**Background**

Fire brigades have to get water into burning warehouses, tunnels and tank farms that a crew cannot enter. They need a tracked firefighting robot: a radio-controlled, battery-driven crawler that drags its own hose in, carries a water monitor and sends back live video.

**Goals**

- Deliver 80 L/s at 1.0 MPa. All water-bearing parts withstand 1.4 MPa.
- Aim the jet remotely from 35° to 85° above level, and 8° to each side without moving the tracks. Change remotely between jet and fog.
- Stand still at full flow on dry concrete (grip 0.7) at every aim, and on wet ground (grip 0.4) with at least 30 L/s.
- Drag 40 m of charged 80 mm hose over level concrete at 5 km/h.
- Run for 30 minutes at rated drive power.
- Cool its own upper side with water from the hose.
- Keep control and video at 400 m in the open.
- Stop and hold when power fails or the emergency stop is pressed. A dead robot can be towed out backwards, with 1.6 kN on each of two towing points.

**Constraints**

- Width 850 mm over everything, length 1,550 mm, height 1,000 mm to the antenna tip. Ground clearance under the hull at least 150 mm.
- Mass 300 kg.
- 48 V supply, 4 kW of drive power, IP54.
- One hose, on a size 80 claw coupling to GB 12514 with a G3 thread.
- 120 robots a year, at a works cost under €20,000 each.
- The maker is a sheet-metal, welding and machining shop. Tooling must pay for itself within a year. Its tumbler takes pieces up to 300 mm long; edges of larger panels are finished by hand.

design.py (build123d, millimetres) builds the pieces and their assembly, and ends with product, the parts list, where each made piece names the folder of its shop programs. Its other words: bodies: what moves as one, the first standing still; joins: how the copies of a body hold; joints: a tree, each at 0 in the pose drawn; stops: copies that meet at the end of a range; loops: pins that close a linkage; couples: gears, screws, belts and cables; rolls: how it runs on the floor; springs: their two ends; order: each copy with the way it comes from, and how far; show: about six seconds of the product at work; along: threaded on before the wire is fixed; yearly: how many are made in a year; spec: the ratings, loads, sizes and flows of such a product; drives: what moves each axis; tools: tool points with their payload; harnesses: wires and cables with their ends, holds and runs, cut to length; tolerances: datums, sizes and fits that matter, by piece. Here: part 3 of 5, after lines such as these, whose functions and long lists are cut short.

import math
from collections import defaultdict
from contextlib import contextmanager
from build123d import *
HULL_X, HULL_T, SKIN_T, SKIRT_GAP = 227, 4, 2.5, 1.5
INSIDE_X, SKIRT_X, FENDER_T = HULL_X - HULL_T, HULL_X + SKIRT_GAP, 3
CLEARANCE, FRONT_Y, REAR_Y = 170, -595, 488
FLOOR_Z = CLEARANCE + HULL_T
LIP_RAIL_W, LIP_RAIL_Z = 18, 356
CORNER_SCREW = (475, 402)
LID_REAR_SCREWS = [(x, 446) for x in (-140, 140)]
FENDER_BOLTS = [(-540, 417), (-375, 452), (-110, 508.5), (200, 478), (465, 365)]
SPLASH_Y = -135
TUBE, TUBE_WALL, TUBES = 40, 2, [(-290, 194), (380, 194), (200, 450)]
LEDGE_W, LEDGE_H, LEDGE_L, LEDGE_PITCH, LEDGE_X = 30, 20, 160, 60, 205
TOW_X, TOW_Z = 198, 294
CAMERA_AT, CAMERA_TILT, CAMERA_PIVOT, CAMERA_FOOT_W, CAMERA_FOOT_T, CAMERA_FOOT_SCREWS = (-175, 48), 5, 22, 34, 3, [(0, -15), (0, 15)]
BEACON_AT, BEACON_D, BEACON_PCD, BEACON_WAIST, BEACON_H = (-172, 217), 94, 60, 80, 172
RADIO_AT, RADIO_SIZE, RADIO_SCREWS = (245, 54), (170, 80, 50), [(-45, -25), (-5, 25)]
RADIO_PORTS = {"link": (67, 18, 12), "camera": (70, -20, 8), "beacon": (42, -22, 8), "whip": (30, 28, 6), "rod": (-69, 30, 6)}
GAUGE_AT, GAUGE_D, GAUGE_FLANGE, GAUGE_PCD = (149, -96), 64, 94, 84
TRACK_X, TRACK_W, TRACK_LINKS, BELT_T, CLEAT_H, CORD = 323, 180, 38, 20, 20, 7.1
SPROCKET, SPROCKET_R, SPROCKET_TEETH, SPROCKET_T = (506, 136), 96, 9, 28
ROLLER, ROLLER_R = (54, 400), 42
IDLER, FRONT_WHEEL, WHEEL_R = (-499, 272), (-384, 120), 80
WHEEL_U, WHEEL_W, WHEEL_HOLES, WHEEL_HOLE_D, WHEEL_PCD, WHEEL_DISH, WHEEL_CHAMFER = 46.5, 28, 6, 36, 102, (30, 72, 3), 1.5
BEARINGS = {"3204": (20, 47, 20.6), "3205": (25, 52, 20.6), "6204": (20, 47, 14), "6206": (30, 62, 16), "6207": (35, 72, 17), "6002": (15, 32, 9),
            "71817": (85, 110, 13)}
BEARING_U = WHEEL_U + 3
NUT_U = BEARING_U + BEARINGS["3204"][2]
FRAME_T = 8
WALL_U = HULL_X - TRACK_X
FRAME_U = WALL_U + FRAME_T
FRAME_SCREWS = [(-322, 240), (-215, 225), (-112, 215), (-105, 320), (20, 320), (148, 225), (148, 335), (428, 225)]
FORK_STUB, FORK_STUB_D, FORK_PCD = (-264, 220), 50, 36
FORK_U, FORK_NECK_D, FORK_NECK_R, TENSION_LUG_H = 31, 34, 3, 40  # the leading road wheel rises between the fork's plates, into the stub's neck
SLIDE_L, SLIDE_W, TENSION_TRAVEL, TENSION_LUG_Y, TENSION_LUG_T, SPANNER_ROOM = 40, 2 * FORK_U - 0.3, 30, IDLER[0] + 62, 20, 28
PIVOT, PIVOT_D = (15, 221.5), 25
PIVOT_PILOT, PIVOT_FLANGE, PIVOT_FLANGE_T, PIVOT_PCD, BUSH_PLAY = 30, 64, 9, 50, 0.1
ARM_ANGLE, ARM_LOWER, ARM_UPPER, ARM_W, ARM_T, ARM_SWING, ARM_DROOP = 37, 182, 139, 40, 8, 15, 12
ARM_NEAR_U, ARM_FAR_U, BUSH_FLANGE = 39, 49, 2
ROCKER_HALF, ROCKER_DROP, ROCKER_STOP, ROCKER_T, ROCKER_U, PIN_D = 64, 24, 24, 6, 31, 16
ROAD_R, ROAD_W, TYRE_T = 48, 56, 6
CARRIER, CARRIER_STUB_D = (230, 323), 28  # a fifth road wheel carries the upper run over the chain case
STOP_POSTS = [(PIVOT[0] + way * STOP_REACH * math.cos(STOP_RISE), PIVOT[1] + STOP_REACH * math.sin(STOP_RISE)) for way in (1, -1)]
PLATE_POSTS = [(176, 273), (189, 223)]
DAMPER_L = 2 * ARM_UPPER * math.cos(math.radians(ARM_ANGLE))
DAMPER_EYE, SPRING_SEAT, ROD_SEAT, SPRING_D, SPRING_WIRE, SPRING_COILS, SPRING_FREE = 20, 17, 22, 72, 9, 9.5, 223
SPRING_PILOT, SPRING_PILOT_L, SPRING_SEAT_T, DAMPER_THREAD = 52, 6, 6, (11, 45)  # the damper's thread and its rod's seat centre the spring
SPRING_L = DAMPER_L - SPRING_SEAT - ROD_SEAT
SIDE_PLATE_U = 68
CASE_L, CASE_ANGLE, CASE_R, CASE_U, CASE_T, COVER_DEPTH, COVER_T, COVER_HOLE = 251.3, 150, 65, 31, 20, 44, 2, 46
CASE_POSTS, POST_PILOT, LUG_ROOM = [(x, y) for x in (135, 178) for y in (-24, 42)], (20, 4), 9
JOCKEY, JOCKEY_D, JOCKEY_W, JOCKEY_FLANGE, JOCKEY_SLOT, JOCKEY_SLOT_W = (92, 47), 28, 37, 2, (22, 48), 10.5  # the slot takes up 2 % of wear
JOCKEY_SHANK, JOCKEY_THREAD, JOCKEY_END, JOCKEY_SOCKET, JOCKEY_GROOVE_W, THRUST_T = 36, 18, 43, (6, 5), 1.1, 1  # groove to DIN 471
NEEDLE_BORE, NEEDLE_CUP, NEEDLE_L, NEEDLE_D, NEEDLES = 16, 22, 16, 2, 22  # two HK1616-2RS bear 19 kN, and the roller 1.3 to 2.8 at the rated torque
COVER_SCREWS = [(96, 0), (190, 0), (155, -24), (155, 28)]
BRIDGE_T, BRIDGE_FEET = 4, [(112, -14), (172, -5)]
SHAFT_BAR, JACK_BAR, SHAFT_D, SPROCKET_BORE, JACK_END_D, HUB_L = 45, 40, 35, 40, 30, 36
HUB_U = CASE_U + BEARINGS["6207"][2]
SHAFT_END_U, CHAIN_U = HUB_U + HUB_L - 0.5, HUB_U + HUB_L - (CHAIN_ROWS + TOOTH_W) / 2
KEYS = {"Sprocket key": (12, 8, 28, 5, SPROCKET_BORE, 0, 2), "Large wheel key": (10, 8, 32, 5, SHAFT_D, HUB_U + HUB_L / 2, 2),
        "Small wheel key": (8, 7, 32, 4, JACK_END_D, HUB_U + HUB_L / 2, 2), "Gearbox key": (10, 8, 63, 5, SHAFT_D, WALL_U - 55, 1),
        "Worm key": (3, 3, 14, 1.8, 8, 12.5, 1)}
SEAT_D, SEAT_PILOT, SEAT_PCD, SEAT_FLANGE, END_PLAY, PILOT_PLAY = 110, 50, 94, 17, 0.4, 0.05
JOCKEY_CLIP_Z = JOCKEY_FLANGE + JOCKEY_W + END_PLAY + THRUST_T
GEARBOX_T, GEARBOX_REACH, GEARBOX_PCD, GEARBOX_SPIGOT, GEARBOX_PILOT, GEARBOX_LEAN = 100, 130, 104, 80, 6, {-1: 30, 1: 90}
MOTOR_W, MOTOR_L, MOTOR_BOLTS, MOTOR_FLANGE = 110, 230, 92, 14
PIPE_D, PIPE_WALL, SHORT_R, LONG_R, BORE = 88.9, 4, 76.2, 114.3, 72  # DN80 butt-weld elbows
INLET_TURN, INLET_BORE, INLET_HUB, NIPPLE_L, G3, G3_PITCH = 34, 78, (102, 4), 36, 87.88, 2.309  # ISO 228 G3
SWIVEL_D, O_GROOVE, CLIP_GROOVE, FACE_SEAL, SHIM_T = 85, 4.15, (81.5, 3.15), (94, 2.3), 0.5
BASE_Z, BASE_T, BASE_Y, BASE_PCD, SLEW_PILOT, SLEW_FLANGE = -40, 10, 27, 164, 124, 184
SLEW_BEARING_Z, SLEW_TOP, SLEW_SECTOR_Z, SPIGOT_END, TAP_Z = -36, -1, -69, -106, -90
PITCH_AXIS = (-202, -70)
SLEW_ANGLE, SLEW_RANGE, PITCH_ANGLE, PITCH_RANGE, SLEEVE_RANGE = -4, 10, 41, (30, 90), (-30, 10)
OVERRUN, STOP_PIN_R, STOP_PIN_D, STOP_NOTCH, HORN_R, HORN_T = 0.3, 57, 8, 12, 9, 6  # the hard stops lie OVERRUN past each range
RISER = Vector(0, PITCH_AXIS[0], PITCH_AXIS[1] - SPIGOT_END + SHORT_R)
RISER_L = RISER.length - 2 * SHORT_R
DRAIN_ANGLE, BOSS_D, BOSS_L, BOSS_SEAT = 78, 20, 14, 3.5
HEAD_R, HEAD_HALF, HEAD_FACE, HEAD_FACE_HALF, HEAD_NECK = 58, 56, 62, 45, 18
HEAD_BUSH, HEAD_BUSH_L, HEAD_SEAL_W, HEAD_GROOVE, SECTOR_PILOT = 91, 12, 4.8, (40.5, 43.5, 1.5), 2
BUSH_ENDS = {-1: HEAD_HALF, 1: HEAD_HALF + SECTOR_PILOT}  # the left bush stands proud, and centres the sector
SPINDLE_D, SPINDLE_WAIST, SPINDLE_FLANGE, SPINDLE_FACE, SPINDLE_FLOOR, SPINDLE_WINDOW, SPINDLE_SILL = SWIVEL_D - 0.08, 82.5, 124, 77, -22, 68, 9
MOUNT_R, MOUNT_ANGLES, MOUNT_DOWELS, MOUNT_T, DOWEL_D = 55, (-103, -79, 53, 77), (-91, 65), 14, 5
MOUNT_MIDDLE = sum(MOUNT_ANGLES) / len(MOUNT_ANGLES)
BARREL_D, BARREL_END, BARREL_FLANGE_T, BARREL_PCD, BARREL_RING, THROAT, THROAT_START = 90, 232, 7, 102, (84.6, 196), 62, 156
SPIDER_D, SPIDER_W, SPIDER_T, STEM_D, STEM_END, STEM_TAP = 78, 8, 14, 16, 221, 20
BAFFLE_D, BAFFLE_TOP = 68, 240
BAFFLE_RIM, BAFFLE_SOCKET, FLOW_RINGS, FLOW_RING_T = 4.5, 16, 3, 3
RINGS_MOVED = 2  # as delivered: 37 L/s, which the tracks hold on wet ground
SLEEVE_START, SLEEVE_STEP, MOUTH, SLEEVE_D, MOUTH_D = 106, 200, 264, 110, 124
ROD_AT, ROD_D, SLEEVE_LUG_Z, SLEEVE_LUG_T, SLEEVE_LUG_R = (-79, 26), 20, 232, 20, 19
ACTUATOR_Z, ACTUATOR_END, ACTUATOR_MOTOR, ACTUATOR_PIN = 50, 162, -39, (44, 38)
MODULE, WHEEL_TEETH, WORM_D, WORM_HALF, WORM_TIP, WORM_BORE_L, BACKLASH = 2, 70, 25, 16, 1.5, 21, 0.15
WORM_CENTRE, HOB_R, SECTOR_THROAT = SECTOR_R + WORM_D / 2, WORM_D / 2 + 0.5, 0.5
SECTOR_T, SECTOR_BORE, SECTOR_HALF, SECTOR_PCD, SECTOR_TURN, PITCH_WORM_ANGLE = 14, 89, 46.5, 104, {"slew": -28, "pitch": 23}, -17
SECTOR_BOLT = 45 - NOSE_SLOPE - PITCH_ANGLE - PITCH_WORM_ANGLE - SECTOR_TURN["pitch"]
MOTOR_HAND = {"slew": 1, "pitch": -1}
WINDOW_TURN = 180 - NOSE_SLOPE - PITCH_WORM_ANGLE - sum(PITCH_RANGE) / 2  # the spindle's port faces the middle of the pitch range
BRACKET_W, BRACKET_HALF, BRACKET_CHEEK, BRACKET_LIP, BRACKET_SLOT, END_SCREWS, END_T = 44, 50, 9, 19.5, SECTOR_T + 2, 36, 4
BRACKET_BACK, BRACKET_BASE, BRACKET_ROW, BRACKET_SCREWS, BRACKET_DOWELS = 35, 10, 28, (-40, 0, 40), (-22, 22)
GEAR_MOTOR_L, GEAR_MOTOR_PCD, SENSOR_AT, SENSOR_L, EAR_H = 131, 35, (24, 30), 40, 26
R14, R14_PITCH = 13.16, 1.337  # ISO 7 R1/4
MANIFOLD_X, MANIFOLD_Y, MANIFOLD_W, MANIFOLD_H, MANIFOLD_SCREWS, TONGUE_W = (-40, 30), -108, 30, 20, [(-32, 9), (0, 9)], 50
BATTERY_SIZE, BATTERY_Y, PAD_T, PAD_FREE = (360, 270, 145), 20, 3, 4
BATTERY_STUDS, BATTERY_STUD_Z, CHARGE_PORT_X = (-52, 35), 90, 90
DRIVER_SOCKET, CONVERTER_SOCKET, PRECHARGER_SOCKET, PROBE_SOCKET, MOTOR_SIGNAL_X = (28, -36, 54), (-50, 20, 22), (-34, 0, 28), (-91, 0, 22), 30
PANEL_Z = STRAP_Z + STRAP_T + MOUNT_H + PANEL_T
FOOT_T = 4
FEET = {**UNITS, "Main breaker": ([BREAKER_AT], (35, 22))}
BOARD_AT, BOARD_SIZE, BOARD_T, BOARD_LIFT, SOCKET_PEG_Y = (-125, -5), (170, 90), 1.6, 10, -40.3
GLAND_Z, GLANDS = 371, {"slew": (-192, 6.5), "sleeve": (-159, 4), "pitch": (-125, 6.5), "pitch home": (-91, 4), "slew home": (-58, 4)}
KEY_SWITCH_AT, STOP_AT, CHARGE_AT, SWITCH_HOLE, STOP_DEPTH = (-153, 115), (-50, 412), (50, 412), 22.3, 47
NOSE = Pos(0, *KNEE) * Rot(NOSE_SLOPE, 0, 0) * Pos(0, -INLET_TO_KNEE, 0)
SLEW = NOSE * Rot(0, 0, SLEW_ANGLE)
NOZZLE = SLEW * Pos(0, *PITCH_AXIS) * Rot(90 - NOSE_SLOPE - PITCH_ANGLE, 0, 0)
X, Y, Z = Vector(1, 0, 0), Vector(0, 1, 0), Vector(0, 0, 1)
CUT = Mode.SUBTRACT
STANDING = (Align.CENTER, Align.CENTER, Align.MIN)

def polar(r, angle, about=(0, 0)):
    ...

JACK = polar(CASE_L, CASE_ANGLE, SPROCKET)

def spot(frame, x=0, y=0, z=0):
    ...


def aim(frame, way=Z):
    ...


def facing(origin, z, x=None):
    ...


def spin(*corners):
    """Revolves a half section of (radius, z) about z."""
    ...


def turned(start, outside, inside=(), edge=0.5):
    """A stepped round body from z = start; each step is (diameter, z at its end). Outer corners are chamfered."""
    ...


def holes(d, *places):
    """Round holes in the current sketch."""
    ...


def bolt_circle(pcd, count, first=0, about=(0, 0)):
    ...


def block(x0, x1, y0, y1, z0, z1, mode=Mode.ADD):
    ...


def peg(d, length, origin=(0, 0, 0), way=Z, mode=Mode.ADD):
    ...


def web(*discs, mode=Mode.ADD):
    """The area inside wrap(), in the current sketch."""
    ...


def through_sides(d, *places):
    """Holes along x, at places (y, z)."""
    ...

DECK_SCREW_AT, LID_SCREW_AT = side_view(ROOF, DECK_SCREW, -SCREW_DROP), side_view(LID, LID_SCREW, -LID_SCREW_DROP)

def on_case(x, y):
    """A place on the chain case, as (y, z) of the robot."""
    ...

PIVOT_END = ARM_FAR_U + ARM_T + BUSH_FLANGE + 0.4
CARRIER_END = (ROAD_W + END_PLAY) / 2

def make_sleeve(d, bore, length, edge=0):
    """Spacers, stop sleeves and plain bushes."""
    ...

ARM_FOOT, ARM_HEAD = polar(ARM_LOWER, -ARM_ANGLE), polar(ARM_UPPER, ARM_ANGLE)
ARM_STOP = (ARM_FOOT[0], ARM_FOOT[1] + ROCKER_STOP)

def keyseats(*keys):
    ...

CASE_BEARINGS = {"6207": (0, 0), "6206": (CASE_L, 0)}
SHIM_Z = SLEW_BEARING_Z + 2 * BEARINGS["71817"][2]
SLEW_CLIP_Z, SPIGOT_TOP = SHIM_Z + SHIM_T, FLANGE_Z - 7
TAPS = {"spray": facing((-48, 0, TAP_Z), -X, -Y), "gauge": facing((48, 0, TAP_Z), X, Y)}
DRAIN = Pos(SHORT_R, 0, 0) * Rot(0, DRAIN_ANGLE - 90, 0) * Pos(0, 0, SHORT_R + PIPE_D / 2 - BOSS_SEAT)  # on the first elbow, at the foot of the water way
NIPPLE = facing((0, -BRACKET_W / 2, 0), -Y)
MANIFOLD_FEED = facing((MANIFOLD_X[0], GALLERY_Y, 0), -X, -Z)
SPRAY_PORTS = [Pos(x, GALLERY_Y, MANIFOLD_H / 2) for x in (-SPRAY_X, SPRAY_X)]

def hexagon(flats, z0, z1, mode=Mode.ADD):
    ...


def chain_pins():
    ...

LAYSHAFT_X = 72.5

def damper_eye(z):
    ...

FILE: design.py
def make_damper_body():
    with BuildPart() as body:
        turned(9, [(16, DAMPER_THREAD[0]), (SPRING_PILOT, DAMPER_THREAD[1]), (34, 134)], [(0, 20), (12.1, 134)])
        damper_eye(0)
    return body.part


def make_damper_rod():
    seat = DAMPER_L - ROD_SEAT
    with BuildPart() as rod:
        turned(76, [(12, seat - SPRING_PILOT_L), (SPRING_PILOT, seat), (SPRING_D, seat + SPRING_SEAT_T), (16, DAMPER_L - 9)])
        damper_eye(DAMPER_L)
    return rod.part


def make_spring():
    return make_sleeve(SPRING_D, SPRING_D - 2 * SPRING_WIRE, SPRING_L)


def make_gear_motor():
    with BuildPart() as motor:
        turned(-GEAR_MOTOR_L, [(38, -117), (41.6, -50), (42, 0), (25, 2.5)], [(0, -8), (8.1, 2.5)], 0.4)
        with PolarLocations(GEAR_MOTOR_PCD / 2, 4, 45):
            Hole(2, 8)
        peg(11, 24, (0, 0, 7 - GEAR_MOTOR_L), Y)
    return motor.part


def make_gear_motor_shaft():
    with BuildPart() as shaft:
        turned(-8, [(7.98, 22)], edge=0.4)
        keyseats("Worm key")
    return shaft.part


def make_home_switch():
    with BuildPart() as switch:
        turned(0, [(8, SENSOR_L - 5), (6, SENSOR_L)], edge=0.3)
    return switch.part


def make_actuator():
    """The rod's axis is z, with heights as on the nozzle; the motor lies beside the tube."""
    gearbox = ACTUATOR_Z + 22
    with BuildPart() as actuator:
        for z, height, inset in ((ACTUATOR_Z, 8, 0), (ACTUATOR_Z + 8, 1, 0.6), (ACTUATOR_Z + 9, 13, 0)):  # gear cover, seam, gear case
            with BuildSketch(Plane.XY.offset(z)):
                web(((0, 0), 17.5 - inset), ((0, ACTUATOR_MOTOR), 20.5 - inset))
            extrude(amount=height)
        with BuildSketch(Plane.XY.offset(gearbox)):
            RectangleRounded(34, 34, 14)
        extrude(amount=ACTUATOR_END - gearbox)
        peg(40, 70, (0, ACTUATOR_MOTOR, gearbox))
        peg(12, 72, (0, ACTUATOR_MOTOR, gearbox))
        for x in (-14.5, 14.5):  # the heads of the gear case's and the motor's screws
            peg(5.5, 3, (x, -18, gearbox))
            peg(5, 1.5, (x, ACTUATOR_MOTOR, gearbox + 70))
        eye = (ACTUATOR_PIN[0] - ROD_AT[1], ACTUATOR_PIN[1])
        with BuildSketch(Plane.YZ):
            web((eye, 7), ((0, ACTUATOR_Z + 6), 11))
        extrude(amount=10, both=True)
        with Locations(facing((0, *eye), X)):
            peg(15, -ROD_AT[0] - HEAD_HALF + 12, (0, 0, -12))
            Hole(3.1)
        peg(ROD_D + 0.1, ACTUATOR_END, (0, 0, gearbox + 4), mode=CUT)
    return actuator.part


def make_actuator_cap():
    with BuildPart() as cap:
        with BuildSketch(Plane.XY.offset(ACTUATOR_END)):
            RectangleRounded(36, 36, 14)
            holes(ROD_D + 0.1, (0, 0))
        extrude(amount=15)
        with Locations((0, 0, ACTUATOR_END + 15)), PolarLocations(15, 4, 45):  # its sunk screws
            Hole(2.8, 2)
            peg(4.6, 1.6, (0, 0, -2))
    return cap.part


def make_actuator_rod():
    with BuildPart() as rod:
        turned(ACTUATOR_Z + 26 - SLEEVE_RANGE[0], [(ROD_D, SLEEVE_LUG_Z + SLEEVE_LUG_T + 2)], edge=1)
        peg(6.2, ROD_D, (-ROD_D / 2, 0, SLEEVE_LUG_Z + SLEEVE_LUG_T / 2), X, CUT)
    return rod.part


def make_coupling():
    """Size 80 fire hose coupling with two claws."""
    with BuildPart() as coupling:
        turned(14, [(102, 42), (128, 64)], [(G3, NIPPLE_L), (78, 58), (112, 64)], 1.5)
        with PolarLocations(52, 4, 45):
            block(-2, 5, -3, 3, 20, 43)
        with PolarLocations(50, 2, 80):
            block(-3, 3, -10, 10, 57, 76)
            block(-3, 8, -10, 10, 71, 76)
    return coupling.part


def make_gauge():
    with BuildPart() as gauge:
        turned(-13, [(GAUGE_D, 0), (GAUGE_FLANGE, 2), (72, 7), (75, 14), (70, 16)], [(R14, -4), (0, 12), (GAUGE_D, 16)], 0.8)  # case, flange and bezel
        with PolarLocations(GAUGE_PCD / 2, 3, 90):
            Hole(1.7)
    return gauge.part


def make_gauge_dial():
    with BuildPart() as dial:
        peg(GAUGE_D, 1, (0, 0, 12))
        with PolarLocations(26, 11, -45, 297):
            block(-3, 3, -0.4, 0.4, 12.7, 13, CUT)
        peg(3, 3, (0, 0, 12))
    return dial.part


def make_gauge_needle():
    with BuildPart() as needle:
        with BuildSketch(Plane.XY.offset(13)):
            web((polar(10, 45), 2), (polar(-22, 45), 0.5))
            Circle(3)
            holes(3, (0, 0))
        extrude(amount=1.5)
    return needle.part


def make_camera():
    """It tilts about x at the origin, and looks toward -y."""
    with BuildPart() as camera:
        with BuildSketch(Plane.XZ.offset(-72)):
            with Locations((0, 80)):
                RectangleRounded(100, 80, 14)
        extrude(amount=208)
        with BuildSketch(Plane.XZ.offset(133)):
            with Locations((0, 80)):
                RectangleRounded(92, 72, 10)
        extrude(amount=3, mode=CUT)
        with BuildSketch(Plane.YZ):
            web(((0, 0), 12), ((26, 38), 3), ((-26, 38), 3))
        extrude(amount=CAMERA_FOOT_W / 2, both=True)
        with BuildSketch(Plane.XZ.offset(-58), Plane.XZ.offset(120)):  # seams of the rear and front covers
            with Locations((0, 80)):
                Rectangle(102, 82)
                RectangleRounded(98, 78, 13, mode=CUT)
        extrude(amount=1, mode=CUT)
        block(-22, 22, -45, 45, 35, 41)
        through_sides(6, (0, 0))
        with Locations((0, 22, 64)), GridLocations(100, 15, 2, 5):
            Box(2, 7, 12, mode=CUT)  # louvres
    return camera.part


def make_camera_hood():
    with BuildPart() as hood:
        with BuildSketch(Plane.XZ.offset(-94)):
            with BuildLine():
                Polyline((-54, 116), (-54, 90), (-50, 90), (-50, 114), (-40, 126))
                ThreePointArc((-40, 126), (0, 135), (40, 126))
                Polyline((40, 126), (50, 114), (50, 90), (54, 90), (54, 116))
                ThreePointArc((54, 116), (51, 124), (43, 130))
                ThreePointArc((43, 130), (0, 138), (-43, 130))
                ThreePointArc((-43, 130), (-51, 124), (-54, 116))
            make_face()
        extrude(amount=248)
        with BuildSketch(Plane.YZ):
            Polygon((-154, 140), (-154, 114), (-146, 100), (-68, 100), (-54, 110), (86, 110), (94, 122), (94, 140), align=None)
        extrude(amount=60, both=True, mode=Mode.INTERSECT)
        for y in (-12, 36):
            peg(7, 19, (0, y, 120))  # the screws that hold it on the camera
    return hood.part


def make_camera_window():
    with BuildPart() as window:
        with BuildSketch(Plane.XZ.offset(133)):
            with Locations((0, 80)):
                RectangleRounded(92, 72, 10)
        extrude(amount=1.5)
        for x, z, d in ((0, 92, 34), (-28, 62, 22), (28, 62, 22)):  # lens and infrared lamps
            peg(d, 3, (x, -133, z), -Y)
    return window.part

def make_beacon_base():
    with BuildPart() as base:
        r = BEACON_D / 2
        spin((0, 0), (r - 2, 0), (r, 2), (r, 10), (r - 4, 14), (26, 16), (17, 23), (17, 38), (r - 8, 48), (r, 54), (r, BEACON_WAIST - 2), (r - 2, BEACON_WAIST), (0, BEACON_WAIST))
        with PolarLocations(BEACON_PCD / 2, 3):
            Hole(2.5, 10)
    return base.part


def make_beacon_dome():
    with BuildPart() as dome:
        turned(BEACON_WAIST, [(BEACON_D, BEACON_WAIST + 16), (BEACON_D - 4, BEACON_H)], edge=0)
        fillet(dome.edges().sort_by(Axis.Z)[-1], 42)
        turned(BEACON_WAIST + 42, [(BEACON_D - 1, BEACON_WAIST + 46)])  # rib
    return dome.part


def make_rod_antenna():
    """It screws on along z, and its rod stands along y."""
    with BuildPart() as antenna:
        turned(0, [(12, 35)], [(6, 7), (0, 35)])
        with Locations(facing((0, -9, 29), Y)):
            Cylinder(8, 70, align=STANDING)
            with Locations((0, 0, 70)):
                Cone(8, 5, 70, align=STANDING)
            with Locations((0, 0, 140)):
                Cone(5, 3.5, 81, align=STANDING)
    return antenna.part


def make_whip_antenna():
    with BuildPart() as antenna:
        spin((0, 0), (17, 0), (17, 6), (5, 22), (3, 44), (1, 46), (1, 72), (4.5, 74), (4.5, 90), (1, 92), (1, 144), (3, 145), (3, 156), (0, 156))
    return antenna.part


def make_radio():
    """Its face lies on z = 0, with the sockets through the housing's wall."""
    with BuildPart() as radio:
        Box(*RADIO_SIZE, align=STANDING)
        with Locations((0, 0, RADIO_SIZE[2])), GridLocations(12, 0, 12, 1):
            Box(6, RADIO_SIZE[1], 12, mode=CUT)
        for x, y, d in RADIO_PORTS.values():
            peg(d, 10, (x, y, 0), -Z)
        x, y, z = PROBE_SOCKET
        block(x, x + 6, y - 5, y + 5, z - 5, z + 5)
        with Locations(*RADIO_SCREWS):
            Hole(2.5, 10)
    return radio.part


def make_probe():
    with BuildPart() as probe:
        turned(-30, [(5, -8), (8, 0), (7, 8), (4, 28)], edge=0.3)
        hexagon(12, 0, 5)
    return probe.part


def make_key_switch():
    with BuildPart() as switch:
        turned(-36, [(18, -16), (22, 0), (28, 3)], edge=1)
        block(-5, 5, -1, 1, -6, 3, CUT)
    return switch.part


def make_stop_button():
    with BuildPart() as button:
        turned(-19, [(20, -13), (22, 0), (29.5, 11), (18, 20), (40, 39)], edge=1.5)
    return button.part


def make_stop_contacts():
    with BuildPart() as contacts:
        block(-14.75, 14.75, -14.75, 14.75, -19, -13)
        peg(20, 6, (0, 0, -19), mode=CUT)
        block(-10, 10, -19, 19, -STOP_DEPTH, -19)
    return contacts.part


def make_charging_socket():
    with BuildPart() as socket:
        turned(-24, [(18, -14), (22, 0), (30, 4), (26, 18)], edge=1)
    return socket.part


def make_battery():
    length, width, height = BATTERY_SIZE
    with BuildPart() as battery:
        Box(length, width, height, align=STANDING)
        fillet(battery.edges().filter_by(Axis.Y), 4)
        block(-70, 110, width / 2, width / 2 + 5, 70, 110)
        for x in BATTERY_STUDS:
            peg(8, 12, (x, width / 2 + 5, BATTERY_STUD_Z), Y)
        block(CHARGE_PORT_X - 12, CHARGE_PORT_X + 12, width / 2, width / 2 + 18, BATTERY_STUD_Z - 8, BATTERY_STUD_Z + 8)
        with Locations((0, 0, height)), PolarLocations(length / 2 - 70, 2):  # two handles, folded flat between the straps
            block(0, 50, -36, 36, 0, 9)
            block(10, 40, -28, 28, 0, 9, CUT)
    return battery.part


# Studs of the electric units: x, y, z of the seat, and thread
STUDS = {"Traction driver": {"B+": (0, -12, 52, 6), "B-": (0, 12, 52, 6), "U": (-22, 38, 52, 6), "V": (0, 38, 52, 6), "W": (22, 38, 52, 6)},
         "Contactor": {"in": (-13, 0, 62, 8), "out": (13, 0, 62, 8)},
         "Fuse box": {"in": (0, -26, 24, 8), "right": (0, 0, 24, 6), "left": (0, 19, 24, 6), "aux": (-19, -12, 24, 4)},
         "Main breaker": {"in": (-14, -14, 26, 8), "out": (14, -14, 26, 8), "aux": (-21, 18, 26, 4)},
         "Minus bar": {"in": (0, 32, 24, 8), "right": (0, 10, 24, 6), "left": (0, -10, 24, 6), "aux": (0, -32, 24, 4)}}


def unit_fittings(name, length, width):
    """The foot of an electric unit, with its two screw holes, and its studs."""
    block(-length / 2, length / 2, -width / 2, width / 2, 0, FOOT_T)
    dx, dy = FEET[name][1]
    with Locations((dx, dy), (-dx, -dy)):
        Hole(2.75, FOOT_T)
    for x, y, z, d in STUDS.get(name, {}).values():
        peg(2 * d, 8, (x, y, z), -Z)
        peg(d, 10, (x, y, z))


def make_traction_driver():
    with BuildPart() as driver:
        block(-50, 50, -50, 50, 0, 46)
        with Locations((0, 0, 25)), GridLocations(100, 10, 2, 9):
            Box(12, 5, 42, mode=CUT)
        unit_fittings("Traction driver", 130, 100)
        x, y, z = DRIVER_SOCKET
        for way in (-1, 1):
            block(way * x - 9, way * x + 9, y - 6, y + 6, 46, z)
    return driver.part


def make_contactor():
    with BuildPart() as contactor:
        turned(0, [(54, 56)], edge=2)
        unit_fittings("Contactor", 82, 30)
        block(-8, 8, -34, -20, 20, 32)
    return contactor.part


def make_fuse_box():
    with BuildPart() as box:
        block(-11, 11, -38, 38, 0, 20)
        block(-25, 0, -20, 6, 0, 20)
        unit_fittings("Fuse box", 50, 76)
    return box.part


def make_main_breaker():
    with BuildPart() as breaker:
        block(-28, 28, -27, 27, 0, 22)
        block(0, 22, 13, 21, 22, 36)  # lever
        unit_fittings("Main breaker", 84, 58)
    return breaker.part


def make_precharger():
    x, _, z = PRECHARGER_SOCKET
    with BuildPart() as precharger:
        block(-28, 28, -20, 20, 0, 40)
        block(x, -28, -9, 9, z - 7, z + 7)
        unit_fittings("Precharger", 84, 44)
    return precharger.part


def make_minus_bar():
    with BuildPart() as bar:
        block(-7, 7, -42, 42, 0, 20)
        unit_fittings("Minus bar", 38, 84)
    return bar.part


def make_converter():
    with BuildPart() as converter:
        block(-42, 42, -38, 38, 0, 36)
        with Locations((0, 0, 36)), GridLocations(0, 9, 1, 8):
            Box(44, 4.5, 16, mode=CUT)
        unit_fittings("Converter", 114, 76)
        x, y, z = CONVERTER_SOCKET
        for way in (-1, 1):
            block(x, -42, way * y - 7, way * y + 7, z - 7, z + 7)
    return converter.part


# ---------------------------------------------------------------- assembly plan: where each copy goes, on which body, in which order

places, bodies, order = defaultdict(list), defaultdict(list, frame=[]), []
joins, joints, stops, couples, loops, springs, drives, rolling = [], [], [], [], [], [], [], []
tie_mounts = {}
benches = [order]
SIDES = {-1: "right", 1: "left"}


def copy(piece, place, body="frame"):
    places[piece].append(place)
    name = f"{piece}-{len(places[piece])}"
    bodies[body].append(name)
    return name


def step(names, way=None, travel=40, **words):
    benches[-1].append({"put": names, **({"from": way, "travel": travel} if way and benches[-1] else {}), **words})


def put(piece, *where, body="frame", way=None, travel=40, **joined):
    """One step of assembly: copies of a piece come in along their own z, or from way; joined names what holds them, as weld=copy."""
    names = [copy(piece, place, body) for place in where]
    step(names, way or aim(where[0]), travel)
    for how, others in joined.items():
        joins.extend([name, other, how] for name in names for other in ([others] if isinstance(others, str) else others))
    return names[0]


def put_unit(place, *parts, way=None, travel=40, **words):
    """The parts (piece, body) of one bought unit, in one step."""
    names = [copy(piece, place, body) for piece, body in parts]
    step(names, None if "path" in words else way or aim(place), travel, **words)
    return names


def put_bearing(size, place, inner, outer, seat, way=None):
    rings = put_unit(place, (f"Bearing {size} inner ring", inner), (f"Bearing {size} outer ring", outer), way=way)
    joins.append([rings[1], seat, "press"])
    return rings[0]


def put_locked(screw, place, into, body="frame", travel=40):
    """A screw that turns or shakes with its part goes in with medium thread locker."""
    put(screw, place, body=body, travel=travel, glue=into)


def put_backing_nuts(d, sheet, *where):
    """A nut behind each thread in thin sheet: run up on a screw, so that both threads are in step, and welded."""
    put(f"Nut M{d}", *where, travel=12, weld=sheet)


@contextmanager
def group(name, way=None, travel=100, **words):
    """What is put inside is built on a bench, and then goes in as one."""
    steps = []
    benches[-1].append({"group": name, "steps": steps})
    benches.append(steps)
    yield
    benches.pop()
    step([f"@{name}"], way, travel, **words)


def pattern(frame, points, z=0):
    return [frame * Pos(x, y, z) for x, y in points]


def behind(frame, points, t):
    return [place * FLIP for place in pattern(frame, points, -t)]


def grid(dx, dy):
    return [(x * dx / 2, y * dy / 2) for x in (-1, 1) for y in (-1, 1)]


def hinge(name, on, at, axis=X, **words):
    joints.append({"name": name, "type": "hinge", "on": on, "moves": name, "at": at, "axis": axis, **words})
    return name


def axle(s, at, u, out=1, turn=0):
    """A frame on side s, at u across the track, whose z points outward (or inward)."""
    return facing((s * (TRACK_X + u), *at), X * (s * out), (0, *polar(1, turn)))


def upright(s, u, at=(0, 0), ahead=1):
    """The place of a plate that is drawn in side view; ahead = -1 turns it over."""
    return facing((s * (TRACK_X + u), *at), X * ahead, Y * ahead)


FLIP = Rot(180, 0, 0)
SPLASH_WALL = facing((0, SPLASH_Y, 0), -Y, X)


def build_hull():
    belly = put("Belly", Pos())
    right = put("Right hull side", upright(-1, WALL_U - HULL_T / 2), way=-X, weld=belly)
    tubes = [put(piece, Pos(0, *at), way=X, weld=right) for piece, at in zip(("Cross tube", "Cross tube", "Upper cross tube"), TUBES)]
    wall = put("Splash wall", SPLASH_WALL, way=X, weld=[belly, right])
    left = put("Left hull side", upright(1, WALL_U - HULL_T / 2), way=X, weld=[belly, wall, *tubes])
    for s, side in ((-1, right), (1, left)):
        across = Pos(s * (INSIDE_X - LEDGE_W / 2), 0) * Rot(0, 0, 90 - 90 * s)
        put("Ledge", NOSE * Pos(0, BASE_Y, BASE_Z - LEDGE_H / 2) * across, Pos(0, BATTERY_Y, FLOOR_Z + LEDGE_H / 2) * across, way=X * -s, weld=side)
        for d, screws in ((8, FENDER_BOLTS), (6, [DECK_SCREW_AT, LID_SCREW_AT, CORNER_SCREW])):
            put_backing_nuts(d, side, *[axle(s, at, WALL_U - HULL_T, -1) for at in screws])
    put_backing_nuts(6, belly, *[facing((x, REAR_Y - HULL_T, z), -Y, X) for x, z in LID_REAR_SCREWS])
    put("Lip rail", Pos(0, FRONT_Y + HULL_T, LIP_RAIL_Z), travel=100, weld=belly)
    put("Battery tray", Pos(0, BATTERY_Y, FLOOR_Z), travel=400, weld=belly)
    put("Tow eye", *[facing((x, REAR_Y, TOW_Z), Y, Z) for x in (-TOW_X, TOW_X)])
    put("Lock nut M12", *[facing((x, REAR_Y - HULL_T, TOW_Z), -Y, X) for x in (-TOW_X, TOW_X)])


def build_side_frame(s):
    out = X * s
    with group(f"{SIDES[s]} side frame", out):
        plate = put("Frame plate", upright(s, WALL_U + FRAME_T / 2))
        stub = put("Fork stub", axle(s, FORK_STUB, 0), weld=plate)
        inner = put("Fork plate", upright(s, -FORK_U - FRAME_T / 2), way=out, travel=120, weld=stub)
        lug = put("Tension lug", facing((s * TRACK_X, TENSION_LUG_Y + TENSION_LUG_T / 2, IDLER[1]), Y, X), way=out, weld=inner)
        put("Fork plate", upright(s, FORK_U + FRAME_T / 2), way=out, travel=80, weld=[stub, lug])
        for piece, feet in (("Carrier stub", [CARRIER]), ("Roller stub", [ROLLER]), ("Post", STOP_POSTS + PLATE_POSTS), ("Case post", [on_case(*p) for p in CASE_POSTS])):
            put(piece, *[axle(s, at, 0) for at in feet], weld=plate)
        put("Pivot stub", axle(s, PIVOT, 0))
        put("Cap screw M8x16", *[axle(s, at, FRAME_U + PIVOT_FLANGE_T) for at in bolt_circle(PIVOT_PCD, 4, 45, PIVOT)])
    put("Cap screw M8x12", *[axle(s, at, WALL_U - HULL_T, -1) for at in FRAME_SCREWS], travel=70)


WHEELS = {"front wheel": ("Front wheel", "3204", FRONT_WHEEL), "idler": ("Front wheel", "3204", IDLER), "top roller": ("Top roller", "3205", ROLLER)}


def build_wheel(s, name, out, way):
    """A wheel disc or roller with its bearing, on the outer (out = 1) or inner side of the guide lugs."""
    piece, size, at = WHEELS[name]
    body = hinge(f"{SIDES[s]} {'outer' if out > 0 else 'inner'} {name}", "frame", axle(s, at, 0).position)
    with group(body, X * (s * way), 200 if way != out else 55):
        wheel = put(piece, axle(s, at, out * WHEEL_U, out, 90), body=body)
        put_bearing(size, axle(s, at, out * BEARING_U, out), "frame", body, wheel)
        put(f"Circlip {BEARINGS[size][1]}", axle(s, at, out * NUT_U, out), body=body, snap=wheel)
    return body, wheel


def build_inner_wheels(s):
    wheels = []
    for name, at in (("front wheel", FRONT_WHEEL), ("idler", IDLER)):
        way = -Y if at == IDLER else -Z
        if at == IDLER:
            put("Slide block", axle(s, at, 0), way=way, travel=70)
        else:
            put("Fork spacer", axle(s, at, -SLIDE_W / 2), way=way, travel=60)
        with group(f"{SIDES[s]} inner {name} set", way, 110):
            wheels.append(build_wheel(s, name, -1, -1))
            put("Wheel spacer", axle(s, at, -FORK_U - FRAME_T, -1), way=X * s)
            put("Lock nut M16", axle(s, at, -NUT_U, -1))
        put("Front axle", axle(s, at, 0), travel=200)
        put("Wheel spacer", axle(s, at, FORK_U + FRAME_T), travel=80)
    wheels.append(build_wheel(s, "top roller", -1, 1))
    put("Roller spacer", axle(s, ROLLER, -BEARING_U), travel=160)
    return wheels


def build_carrier(s):
    """It runs between the guide lugs, just ahead of the chain case."""
    place = axle(s, CARRIER, 0)
    body = hinge(f"{SIDES[s]} carrier wheel", "frame", place.position)
    with group(body, X * s, 70):
        wheel = put("Road wheel", place, body=body)
        tyre = put("Tyre", place, body=body, travel=70, glue=wheel)
        for out in (-1, 1):
            put_bearing("6204", axle(s, CARRIER, out * (ROAD_W / 2 - BEARINGS["6204"][2]), out), "frame", body, wheel)
    put("Large washer M10", axle(s, CARRIER, CARRIER_END))
    put_locked("Button screw M10x20", axle(s, CARRIER, CARRIER_END + 2.5), f"Carrier stub-{1 + (s > 0)}")
    return body, tyre


def build_outer_wheels(s):
    """They slide in under the slack track. The bolt then tensions it, by a spanner between the idler and the side plate."""
    wheels = [build_wheel(s, name, 1, 1) for name in WHEELS]
    with group(f"{SIDES[s]} tension bolt", Y, 70):
        put("Hex bolt M16x80", facing((s * TRACK_X, IDLER[0] + SLIDE_L / 2 + 80, IDLER[1]), Y, Z))
        put("Thin nut M16", facing((s * TRACK_X, TENSION_LUG_Y + TENSION_LUG_T, IDLER[1]), Y, Z), way=-Y, travel=80)
    put("Lock nut M16", *[axle(s, at, NUT_U) for *_, at in WHEELS.values()])
    return wheels


def build_bogie(s, end, wheels):
    """The swing arm toward the rear (end = 1) or the front, with its rocker. The two arms are alike, and interleave at the pivot."""
    name, near = f"{SIDES[s]} {'rear' if end > 0 else 'front'}", X * (s * end)
    foot, stop = [(PIVOT[0] + end * y, PIVOT[1] + z) for y, z in (ARM_FOOT, ARM_STOP)]
    hubs = [(foot[0] + way * ROCKER_HALF, foot[1] - ROCKER_DROP) for way in (-1, 1)]
    arm = hinge(f"{name} arm", "frame", axle(s, PIVOT, 0).position, X * end, range=[-ARM_DROOP, ARM_SWING], holds_by="load")
    rocker = hinge(f"{name} rocker", arm, axle(s, foot, 0).position, range=[-ARM_SWING, ARM_SWING], holds_by="load",
                   after={f"{SIDES[s]} {which} arm": ARM_SWING / 2 for which in ("rear", "front")})

    def cheek(piece, bush, body, at, u, t, way):
        with group(f"{body} cheek {way}", near * way):
            plate = put(piece, upright(s, end * way * (u + t / 2), at, end), body=body)
            put(bush, axle(s, at, end * way * (u + t), end * way), body=body, press=plate)
        return plate
    with group(f"{name} bogie", Y * end, 150):
        cheek("Rocker plate", "Rocker bush", rocker, foot, ROCKER_U, ROCKER_T, -1)
        axles = {}
        for k, hub in enumerate(hubs, 1):
            body = hinge(f"{name} road wheel {k}", rocker, axle(s, hub, 0).position)
            with group(body, near):
                wheel = put("Road wheel", axle(s, hub, 0), body=body)
                wheels.append((body, put("Tyre", axle(s, hub, 0), body=body, travel=70, glue=wheel)))
                axles[hub] = put("Road axle", axle(s, hub, 0), body=rocker, travel=70)
                for out in (-1, 1):
                    put_bearing("6204", axle(s, hub, out * (ROAD_W / 2 - BEARINGS["6204"][2]), out), rocker, body, wheel)
                    put("Road wheel ring", axle(s, hub, out * ROAD_W / 2, out), body=rocker)
        cheek("Rocker plate", "Rocker bush", rocker, foot, ROCKER_U, ROCKER_T, 1)
        for out in (-1, 1):
            for hub in hubs:
                put_locked("Button screw M10x20", axle(s, hub, out * (ROCKER_U + ROCKER_T), out), axles[hub], rocker)
        pins = {at: put("Bogie pin", axle(s, at, 0, end), body=arm, way=-near, travel=100) for at in (foot, stop)}
        for way, u in ((1, ARM_NEAR_U), (-1, ARM_FAR_U)):
            cheek("Arm plate", "Arm bush", arm, PIVOT, u, ARM_T, way)
            for at, pin in pins.items():
                put_locked("Button screw M10x20", axle(s, at, end * way * (u + ARM_T), end * way), pin, arm)
    return arm


def build_suspension(s, wheels):
    side, pins = SIDES[s], {}
    heads = {end: (PIVOT[0] + end * ARM_HEAD[0], PIVOT[1] + ARM_HEAD[1]) for end in (1, -1)}
    for k, at in enumerate(STOP_POSTS):
        put("Stop sleeve", axle(s, at, -60), travel=140, glue=f"Post-{k + 1 + 4 * (s > 0)}")
    with group(f"{side} suspension", X * s, 160):
        arms = {end: build_bogie(s, end, wheels) for end in (1, -1)}
        put("Pivot spacer", axle(s, PIVOT, 0.4 - ARM_NEAR_U), way=Z)
        eye = facing((s * TRACK_X, *heads[1]), -Y, X)
        damper, rod = hinge(f"{side} damper", arms[1], eye.position), f"{side} damper rod"
        joints.append({"name": rod, "type": "slide", "on": damper, "moves": rod, "at": eye.position, "axis": -Y, "range": [-55, 40]})
        loops.append({"between": [rod, arms[-1]], "at": spot(eye, z=DAMPER_L), "axis": X})
        with group(f"{side} spring strut", Z):
            put_unit(eye, ("Damper body", damper), ("Damper rod", rod))
            spring = put("Spring", eye * Pos(0, 0, SPRING_SEAT), body=damper, way=Y, travel=220)
            put("Spring collar", eye * Pos(0, 0, SPRING_SEAT - SPRING_SEAT_T), body=damper, way=Y)
            for end, head in heads.items():
                put("Damper spacer", axle(s, head, -end * (DAMPER_EYE / 2 + 0.2), -end), body=arms[end])
                pins[end] = put("Bogie pin", axle(s, head, 0, end), body=arms[end], way=X * (-s * end), travel=100)
                put("Damper spacer", axle(s, head, end * (DAMPER_EYE / 2 + 0.1), end), body=arms[end])
        springs.append({"copy": spring, "from": [damper, spot(eye, z=SPRING_SEAT)], "to": [rod, spot(eye, z=SPRING_SEAT + SPRING_L)]})
        for end, head in heads.items():
            for way, u in ((1, ARM_NEAR_U), (-1, ARM_FAR_U)):
                put_locked("Button screw M10x20", axle(s, head, end * way * (u + ARM_T), end * way), pins[end], arms[end])
    put("End cap", axle(s, PIVOT, PIVOT_END))
    put_locked("Countersunk screw M10x25", axle(s, PIVOT, PIVOT_END + 8), f"Pivot stub-{1 + (s > 0)}")


def motor_place(s):
    return axle(s, polar(GEARBOX_REACH, GEARBOX_LEAN[s], JACK), WALL_U - HULL_T - GEARBOX_T, -1, GEARBOX_LEAN[s])


def shaft_places(s):
    """The sprocket shaft and the jackshaft, each turned so that a gap of its chain wheel takes a roller."""
    pin = max(chain_pins(), key=lambda pin: pin.X)
    return axle(s, SPROCKET, 0, 1, CASE_ANGLE + 180), axle(s, JACK, 0, 1, CASE_ANGLE + math.degrees(math.atan2(pin.Y, pin.X - CASE_L)))


def put_keys(name, shaft, place, body):
    *_, depth, d, u, count = KEYS[name]
    for way in (1, -1)[:count]:
        put(name, place * facing((way * (d / 2 - depth), 0, u), X * way, Z), body=body, travel=7, press=shaft)


def build_drive(s):
    """The gear motor and both shafts. Gives the body and the copy of each shaft."""
    side, out = SIDES[s], X * s
    track = hinge(f"{side} track", "frame", axle(s, SPROCKET, 0).position)
    jack = hinge(f"{side} jackshaft", "frame", axle(s, JACK, 0).position)
    case, motor_at = axle(s, JACK, WALL_U - HULL_T, 1, GEARBOX_LEAN[s]), motor_place(s)
    lay = hinge(f"{side} layshaft", "frame", spot(case, LAYSHAFT_X))
    rotor = hinge(f"{side} rotor", "frame", motor_at.position)
    rear, front = shaft_places(s)
    with group(f"{side} gear motor", path=[out * -(HULL_T + GEARBOX_PILOT + 3), Z * 320]):
        output = copy("Gearbox output", front * Pos(0, 0, WALL_U - HULL_T), jack)
        middle, pinion = copy("Gearbox layshaft", case * Pos(LAYSHAFT_X, 0), lay), copy("Gearbox input", case * Pos(GEARBOX_REACH, 0), rotor)
        gearbox = copy("Gearbox case", case)
        step([gearbox, output, middle, pinion])
        motor = put_unit(motor_at, ("Traction motor", "frame"), ("Traction rotor", rotor), travel=60)
        put("Cap screw M8x30", *pattern(motor_at, grid(MOTOR_BOLTS, MOTOR_BOLTS), MOTOR_FLANGE))
    joins.append([gearbox, f"{side.title()} hull side-1", "glue"])  # flange sealant only: the six screws carry the load
    put("Cap screw M10x30", *[axle(s, at, FRAME_U) for at in bolt_circle(GEARBOX_PCD, 6, 0, JACK)])
    with group(jack, out, 130):
        jackshaft = put("Jackshaft", front, body=jack)
        put_keys("Gearbox key", jackshaft, front, jack)
    put("Bearing housing", axle(s, SPROCKET, FRAME_U))
    put("Cap screw M8x25", *[axle(s, at, FRAME_U + SEAT_FLANGE) for at in bolt_circle(SEAT_PCD, 4, 0, SPROCKET)])
    with group(f"{side} sprocket shaft", out, 40):
        shaft = put("Sprocket shaft", rear, body=track)
        ring, _ = put_unit(rear * Pos(0, 0, FRAME_U + 3), ("Bearing 6207 inner ring", track), ("Bearing 6207 outer ring", "frame"), way=-out)
        joins.append([shaft, ring, "press"])
        put_keys("Sprocket key", shaft, rear, track)
    couples.extend([{"follows": lay, "drive": jack, "ratio": -4, "between": [middle, output], "unit": True},
                    {"follows": rotor, "drive": lay, "ratio": -5, "between": [pinion, middle], "unit": True}])
    drives.append({"joint": track, "by": motor, "rated": 167, "peak": 330, "speed": 890, "brake": True})
    return {track: shaft, jack: jackshaft}


def build_jockey(side, place):
    """A hardened roller on two sealed needle bearings, with a store of grease between them. A nut clamps its stud in the slot."""
    body, seat = hinge(f"{side} jockey", "frame", spot(place, z=JOCKEY_W / 2)), place * Pos(0, 0, JOCKEY_FLANGE + END_PLAY / 2)
    stud = put("Jockey stud", place)
    put("Large washer M10", place * FLIP * Pos(0, 0, CASE_T), travel=20)
    put("Lock nut M10", place * FLIP * Pos(0, 0, CASE_T + 2.5), travel=20)
    with group(body, aim(place), 50):
        roller = put("Jockey roller", seat, body=body)
        for end in (seat * Pos(0, 0, JOCKEY_W), seat * FLIP):
            cup, _ = put_unit(end * Pos(0, 0, -NEEDLE_L - 0.5), ("Needle bearing cup", body), ("Needle bearing cage", "frame"))
            joins.append([cup, roller, "press"])
    put("Thrust washer", place * Pos(0, 0, JOCKEY_CLIP_Z - THRUST_T))
    put("Circlip 16", place * Pos(0, 0, JOCKEY_CLIP_Z), snap=stud)


def build_chain_case(s, shafts):
    side, out, (track, jack) = SIDES[s], X * s, shafts
    face, lid = CASE_U + CASE_T, CASE_U + CASE_T + COVER_DEPTH

    def flat(u):
        return upright(s, u, SPROCKET) * Rot(0, 0, CASE_ANGLE)

    def on_plate(points, u, way=1):
        return [axle(s, on_case(*p), u, way) for p in points]
    with group(f"{side} chain case", out, 60):
        plate = put(f"{side.title()} case plate", axle(s, SPROCKET, CASE_U, 1, CASE_ANGLE))
        for (size, at), body in zip(CASE_BEARINGS.items(), shafts):
            put_bearing(size, *on_plate([at], HUB_U - BEARINGS[size][2]), body, "frame", plate, -out)
        build_jockey(side, *on_plate([JOCKEY], face))
        with group(f"{side} cover bridge", out):
            put("Cover bridge", flat(lid - BRIDGE_T / 2))
            put("Cover standoff", *on_plate(BRIDGE_FEET, lid - BRIDGE_T, -1))
        put("Cap screw M5x30", *on_plate(BRIDGE_FEET, CASE_U, -1))
    put("Button screw M10x30", *on_plate(CASE_POSTS, face - 6))
    chain_wheels = []
    for size, (body, shaft), place in zip(("Large", "Small"), shafts.items(), shaft_places(s)):
        put_keys(f"{size} wheel key", shaft, place, body)
        chain_wheels.append(put(f"{size} chain wheel", place * Pos(0, 0, HUB_U), body=body, travel=50))
        put("End cap", place * Pos(0, 0, HUB_U + HUB_L), body=body)
        put_locked("Countersunk screw M10x25", place * Pos(0, 0, HUB_U + HUB_L + 8), shaft, body)
    chain = copy("Chain", flat(CHAIN_U))
    step([chain], in_place="wound")  # laid on and closed with its connecting link
    with group(f"{side} chain cover", out, 50):
        cover = put("Cover face", flat(lid + COVER_T / 2))
        for at, turn in ((SPROCKET, CASE_ANGLE), (JACK, CASE_ANGLE + 180)):
            put("Cover band", axle(s, at, face, 1, turn), way=-out, weld=cover)
    put("Cap screw M5x6", *on_plate(COVER_SCREWS, lid + COVER_T))
    couples.insert(0, {"follows": jack, "drive": track, "between": chain_wheels[::-1], "belt": chain})


def build_running_gear(s):
    shafts = build_drive(s)
    (track, _), (rear, _) = shafts, shaft_places(s)
    wheels = [*build_inner_wheels(s), build_carrier(s)]
    build_suspension(s, wheels)
    with group(f"{SIDES[s]} track and sprocket", X * s, 200):  # on stands, with the idler drawn back, the lower run hangs clear of the road wheels
        sprocket, belt = put("Sprocket", rear, body=track), copy("Track", upright(s, 0))
        step([belt], in_place="wound")  # its loop is folded round the loose sprocket
    put("Sprocket spacer", rear * Pos(0, 0, SPROCKET_T / 2), body=track, travel=90)
    build_chain_case(s, shafts)
    wheels += build_outer_wheels(s)
    with group(f"{SIDES[s]} side plate", X * s, 40):
        plate = put("Side plate", upright(s, SIDE_PLATE_U + HULL_T / 2))
        put("Post socket", *[axle(s, at, SIDE_PLATE_U, -1) for at in STOP_POSTS], weld=plate)
    put("Cap screw M10x20", *[axle(s, at, SIDE_PLATE_U + HULL_T) for at in PLATE_POSTS])
    put("Cap screw M5x12", *[axle(s, at, SIDE_PLATE_U + HULL_T) for at in bolt_circle(FORK_PCD, 4, 0, FORK_STUB)])
    couples.extend({"follows": body, "drive": track, "between": [wheel, sprocket], "belt": belt} for body, wheel in wheels)
    rolling.append([track, sprocket])  # the sprocket runs on the track, and the track on the floor


def worm_frame(axis):
    """The middle of a sector: z along its axis toward the mounting plate, x toward the worm."""
    if axis == "slew":
        return NOSE * Pos(0, 0, SLEW_SECTOR_Z + SECTOR_T / 2) * Rot(0, 0, 90)
    return SLEW * facing((HEAD_HALF + SECTOR_T / 2, *PITCH_AXIS), X, (0, *polar(1, PITCH_WORM_ANGLE)))


def bracket_place(axis):
    return worm_frame(axis) * facing((WORM_CENTRE, 0, 0), Y, -X)


def motor_end(axis):
    """The bracket's frame with z toward the motor; the pitch motor hangs from the far end."""
    return bracket_place(axis) * Rot(0, 90 - 90 * MOTOR_HAND[axis], 0)


def put_sector(axis):
    """Gives the sector, and the copy that stops it."""
    place = worm_frame(axis) * Rot(0, 0, SECTOR_TURN[axis]) * Pos(0, 0, -SECTOR_T / 2)
    sector, screws = put("Worm sector", place, body=axis, travel=90), bolt_circle(SECTOR_PCD, 4, SECTOR_BOLT)
    if axis == "slew":
        stop = put("Slew stop", worm_frame(axis) * Rot(0, 0, SLEW_ANGLE) * Pos(0, 0, SECTOR_T / 2), body=axis, travel=90)
        put("Cap screw M6x30", *pattern(place, screws, SECTOR_T + HORN_T), body=axis)
    else:
        stop = put("Dowel 8x20", place * Pos(STOP_PIN_R, 0), body=axis, press=sector)
        put("Cap screw M6x16", *pattern(place, screws, SECTOR_T / 2), body=axis)
    return sector, stop


def worm_place(axis):
    return bracket_place(axis) * Rot(0, 0, -WHEEL_TEETH * SECTOR_TURN[axis]) * Rot(90 - 90 * MOTOR_HAND[axis], 0, 0)


def build_worm_drive(axis, on, base, sector):
    """Built on the bench and packed with grease, it slides into mesh on its base, where two dowels fix the centre distance. Gives the housing."""
    place, seat = motor_end(axis), bracket_place(axis)
    body, shaft_at = hinge(f"{axis} worm", on, place.position, aim(place)), worm_place(axis) * Pos(0, 0, BRACKET_HALF + END_T) * FLIP
    motor_at = place * Pos(0, 0, BRACKET_HALF + END_T) * FLIP
    switch_at = place * facing((MOTOR_HAND[axis] * SENSOR_AT[0], -SECTOR_T / 2 - 1, SENSOR_AT[1]), -Y)  # it sees the sector's edge pass
    ear = switch_at * Pos(0, 0, EAR_H - SECTOR_T / 2 - 1)
    dip = Z * (25 if axis == "pitch" else 0)  # under the monitor plate's tongue
    with group(f"{axis} drive", path=[aim(seat, X) * -13, aim(seat, Y) * -10, aim(seat, Y) * -50 - dip]):
        housing = put("Worm housing", seat, body=on)
        worm = put("Worm", worm_place(axis), body=body, travel=110)
        for end in (place, place * FLIP):
            put_bearing("6002", end * Pos(0, 0, BRACKET_HALF - BRACKET_CHEEK), body, on, housing)
        put("Bearing plate", place * FLIP * Pos(0, 0, BRACKET_HALF), body=on)
        with group(f"{axis} motor", aim(place), 35):
            motor = [copy("Gear motor", motor_at, on), copy("Gear motor shaft", shaft_at, body)]
            step(motor)
            put_keys("Worm key", motor[1], shaft_at, body)
            put(f"{axis.title()} motor plate", place * Pos(0, 0, BRACKET_HALF), body=on, way=aim(motor_at))
            put("Countersunk screw M4x10", *pattern(motor_at, bolt_circle(GEAR_MOTOR_PCD, 4, 45), END_T), body=on)
            put("Thin nut M8", ear * FLIP, body=on)
        put("Home switch", switch_at, body=on)
        put("Thin nut M8", ear * Pos(0, 0, END_T), body=on)
        for end in (place, place * FLIP):
            put("Cap screw M4x12", *pattern(end, grid(END_SCREWS, END_SCREWS), BRACKET_HALF + END_T), body=on)
        put("Grease nipple", seat * NIPPLE, body=on)
    flange = seat * facing((-BRACKET_ROW, BRACKET_W / 2 - BRACKET_BASE, 0), -Y, Z)
    put("Dowel 5x16", *pattern(flange, [(x, 0) for x in BRACKET_DOWELS], -16), body=on, travel=60, press=base)
    put("Cap screw M6x16", *pattern(flange, [(x, 0) for x in BRACKET_SCREWS]), body=on, travel=60)
    couples.append({"follows": body, "drive": axis, "ratio": -WHEEL_TEETH, "between": [worm, sector]})
    drives.append({"joint": axis, "by": motor, "rated": 75, "peak": 140, "speed": 9, "brake": False})
    return housing

def build_nozzle():
    across = NOZZLE * facing((0, 0, 0), X, Y)
    head = put("Nozzle head", NOZZLE, body="pitch")
    for way, end in ((1, across), (-1, across * FLIP)):
        put("O-ring 84x3.5", end * Pos(0, 0, BUSH_ENDS[way] - HEAD_BUSH_L - HEAD_SEAL_W / 2), body="pitch")
        put("Head bush", end * Pos(0, 0, BUSH_ENDS[way] - HEAD_BUSH_L), body="pitch", press=head)
    sector, stop = put_sector("pitch")
    put("O-ring 82x2", NOZZLE * Pos(0, 0, HEAD_FACE - HEAD_GROOVE[2] / 2), body="pitch")
    with group("barrel", aim(NOZZLE)):
        put("Barrel", NOZZLE, body="pitch")
        put("O-ring 84x3", NOZZLE * Pos(0, 0, BARREL_RING[1] + O_GROOVE / 2), body="pitch", travel=60)  # squeezed a tenth, in silicone grease
        with group("stem", -aim(NOZZLE), 180):
            stem = put("Stem", NOZZLE, body="pitch")
            put("Spider", NOZZLE * Pos(0, 0, HEAD_FACE + SPIDER_T) * FLIP, body="pitch")
            put_locked("Hex bolt M10x30", NOZZLE * Pos(0, 0, HEAD_FACE) * FLIP, stem, "pitch")
        baffle_at = NOZZLE * Pos(0, 0, -RINGS_MOVED * FLOW_RING_T)
        for k in range(FLOW_RINGS - RINGS_MOVED):
            put("Flow ring", NOZZLE * Pos(0, 0, STEM_END + k * FLOW_RING_T), body="pitch")
        put("Baffle", baffle_at, body="pitch")
        for k in range(RINGS_MOVED):
            put("Flow ring", baffle_at * Pos(0, 0, BAFFLE_TOP + k * FLOW_RING_T), body="pitch")
        put("Washer M10", NOZZLE * Pos(0, 0, BAFFLE_TOP), body="pitch")
        put_locked("Button screw M10x35", NOZZLE * Pos(0, 0, BAFFLE_TOP + 2), stem, "pitch")
    put("Cap screw M6x16", *pattern(NOZZLE, bolt_circle(BARREL_PCD, 4, 45), HEAD_FACE + BARREL_FLANGE_T), body="pitch")
    rod_at = NOZZLE * Pos(*ROD_AT)
    lug_at = rod_at * Rot(0, 0, math.degrees(math.atan2(ROD_AT[1], ROD_AT[0])))
    actuator = [copy("Actuator", rod_at, "pitch"), copy("Actuator rod", lug_at, "sleeve")]
    step([*actuator, copy("Actuator cap", rod_at, "pitch")], -aim(across))
    put_locked("Cap screw M6x50", NOZZLE * facing((ROD_AT[0] - 12, *ACTUATOR_PIN), -X), head, "pitch", 50)
    with group("sleeve", aim(NOZZLE), 150):
        sleeve = put("Pattern sleeve", NOZZLE, body="sleeve")
        lug = put("Sleeve lug", lug_at * Pos(0, 0, SLEEVE_LUG_Z), body="sleeve", way=aim(lug_at, X), weld=sleeve)
    put_locked("Set screw M6x25", lug_at * facing((SLEEVE_LUG_R, 0, SLEEVE_LUG_Z + SLEEVE_LUG_T / 2), X), lug, "sleeve")
    joints.append({"name": "sleeve", "type": "slide", "on": "pitch", "moves": "sleeve", "at": spot(NOZZLE, z=MOUTH), "axis": aim(NOZZLE), "range": SLEEVE_RANGE})
    drives.append({"joint": "sleeve", "by": actuator, "rated": 500, "peak": 750, "speed": 8, "brake": False})
    return sector, stop


MANIFOLD = NOSE * Pos(0, MANIFOLD_Y, BASE_Z + BASE_T + MANIFOLD_H / 2)
GAUGE_TAP = NOSE * facing((*GAUGE_AT, -13), -Z, Y)


def build_curtain():
    """The heads stand in the rear of the notch, level with the deck and out of the nozzle's sweep. Their fans clear the inlet,
    and lean back over camera, housing and roof."""
    with group("manifold", aim(NOSE), 60):
        manifold = put("Manifold", MANIFOLD)
        put("Elbow fitting", MANIFOLD * MANIFOLD_FEED)
        for port in SPRAY_PORTS:
            put_locked("Spray head", MANIFOLD * port, manifold)
    put("Cap screw M4x30", *pattern(MANIFOLD, MANIFOLD_SCREWS, MANIFOLD_H / 2))


def build_monitor():
    up, rise = aim(NOSE), RISER.normalized()
    ranges = {"slew": [way * SLEW_RANGE - SLEW_ANGLE for way in (-1, 1)], "pitch": [end - PITCH_ANGLE for end in PITCH_RANGE]}  # all that the notch allows
    hinge("slew", "frame", NOSE.position, up, range=ranges["slew"])
    hinge("pitch", "slew", NOZZLE.position, -aim(SLEW, X), range=ranges["pitch"])
    with group("monitor", Z, 350):
        spigot, foot = put("Slew spigot", SLEW, body="slew"), SLEW * facing((0, 0, SPIGOT_END), -Z, X)
        corner = Vector(2 * SHORT_R, 0, SPIGOT_END - SHORT_R)
        last = put("Drain elbow", foot, body="slew", weld=spigot)
        put("Drain boss", foot * DRAIN, body="slew", weld=last)
        for piece, place in (("Short elbow", facing(corner - X * SHORT_R, X, rise)), ("Riser pipe", facing(corner + rise * SHORT_R, rise)),
                             ("Short elbow", facing(corner + rise * (SHORT_R + RISER_L), rise, -X))):
            last = put(piece, SLEW * place, body="slew", weld=last)
        hub = worm_frame("pitch") * Pos(0, 0, -HEAD_HALF - SECTOR_T / 2)
        spindle = put("Pitch spindle", hub * Rot(0, 0, WINDOW_TURN), body="slew", way=-aim(hub), weld=last)
        mount = copy("Pitch mount", hub * Pos(0, 0, SPINDLE_FACE), "slew")
        step([mount], path=[aim(hub, polar(50, MOUNT_MIDDLE)), aim(hub, polar(180, 64))])
        put("Dowel 5x20", *pattern(hub, [polar(MOUNT_R, angle) for angle in MOUNT_DOWELS], SPINDLE_FACE + MOUNT_T - 20), body="slew", travel=22, press=spindle)
        put("Cap screw M6x20", *pattern(hub, [polar(MOUNT_R, angle) for angle in MOUNT_ANGLES], SPINDLE_FACE + MOUNT_T), body="slew")
        sector, horns = put_sector("slew")
        with group("monitor base", up, 60):
            plate = put("Monitor plate", NOSE * Pos(0, 0, BASE_Z))
            housing = put("Slew housing", NOSE)
            put("Cap screw M10x20", *pattern(NOSE, bolt_circle(BASE_PCD, 4, 45), BASE_Z + BASE_T + 10))
            for k in range(2):  # back to back, to carry the jet's tilting moment
                joins.append([put_bearing("71817", NOSE * Pos(0, 0, SLEW_BEARING_Z + k * BEARINGS["71817"][2]), "slew", "frame", housing), spigot, "press"])
        put("Shim ring", SLEW * Pos(0, 0, SHIM_Z), body="slew")  # chosen to take up the bearings' end play
        put("Circlip 85", SLEW * Pos(0, 0, SLEW_CLIP_Z), body="slew", snap=spigot)
        put("O-ring 80x3", SLEW * Pos(0, 0, SLEW_TOP + O_GROOVE / 2), body="slew")
        put("Seal flange", NOSE)
        worm_housing = build_worm_drive("slew", "frame", plate, sector)
        with group("nozzle", -aim(hub), 150):
            sector, pin = build_nozzle()
        put("Circlip 85", hub * FLIP * Pos(0, 0, HEAD_HALF + 0.2), body="slew", snap=spindle)
        build_worm_drive("pitch", "slew", mount, sector)
        for tap in TAPS.values():
            put("Elbow fitting", SLEW * tap, body="slew", travel=20)
        put("Drain valve", foot * DRAIN * Pos(0, 0, BOSS_L), body="slew")
        build_curtain()
    put("Cap screw M10x25", *pattern(NOSE * Pos(0, BASE_Y), grid(2 * LEDGE_X, 2 * LEDGE_PITCH), BASE_Z + BASE_T))
    for axis, pair in (("slew", [horns, worm_housing]), ("pitch", [pin, spindle])):
        stops.extend({"joint": axis, "at": end, "between": pair} for end in ranges[axis])


def build_wet_bay():
    put("Gland 4", *pattern(SPLASH_WALL, [(x, GLAND_Z) for x, cable in GLANDS.values() if cable == 4]))
    put("Gland 6.5", *pattern(SPLASH_WALL, [(x, GLAND_Z) for x, cable in GLANDS.values() if cable > 4]), travel=12)


BOARD = Pos(*BOARD_AT, PANEL_Z + BOARD_LIFT)


def on_rear_wall(x, z):
    return facing((x, REAR_Y, z), Y, X)
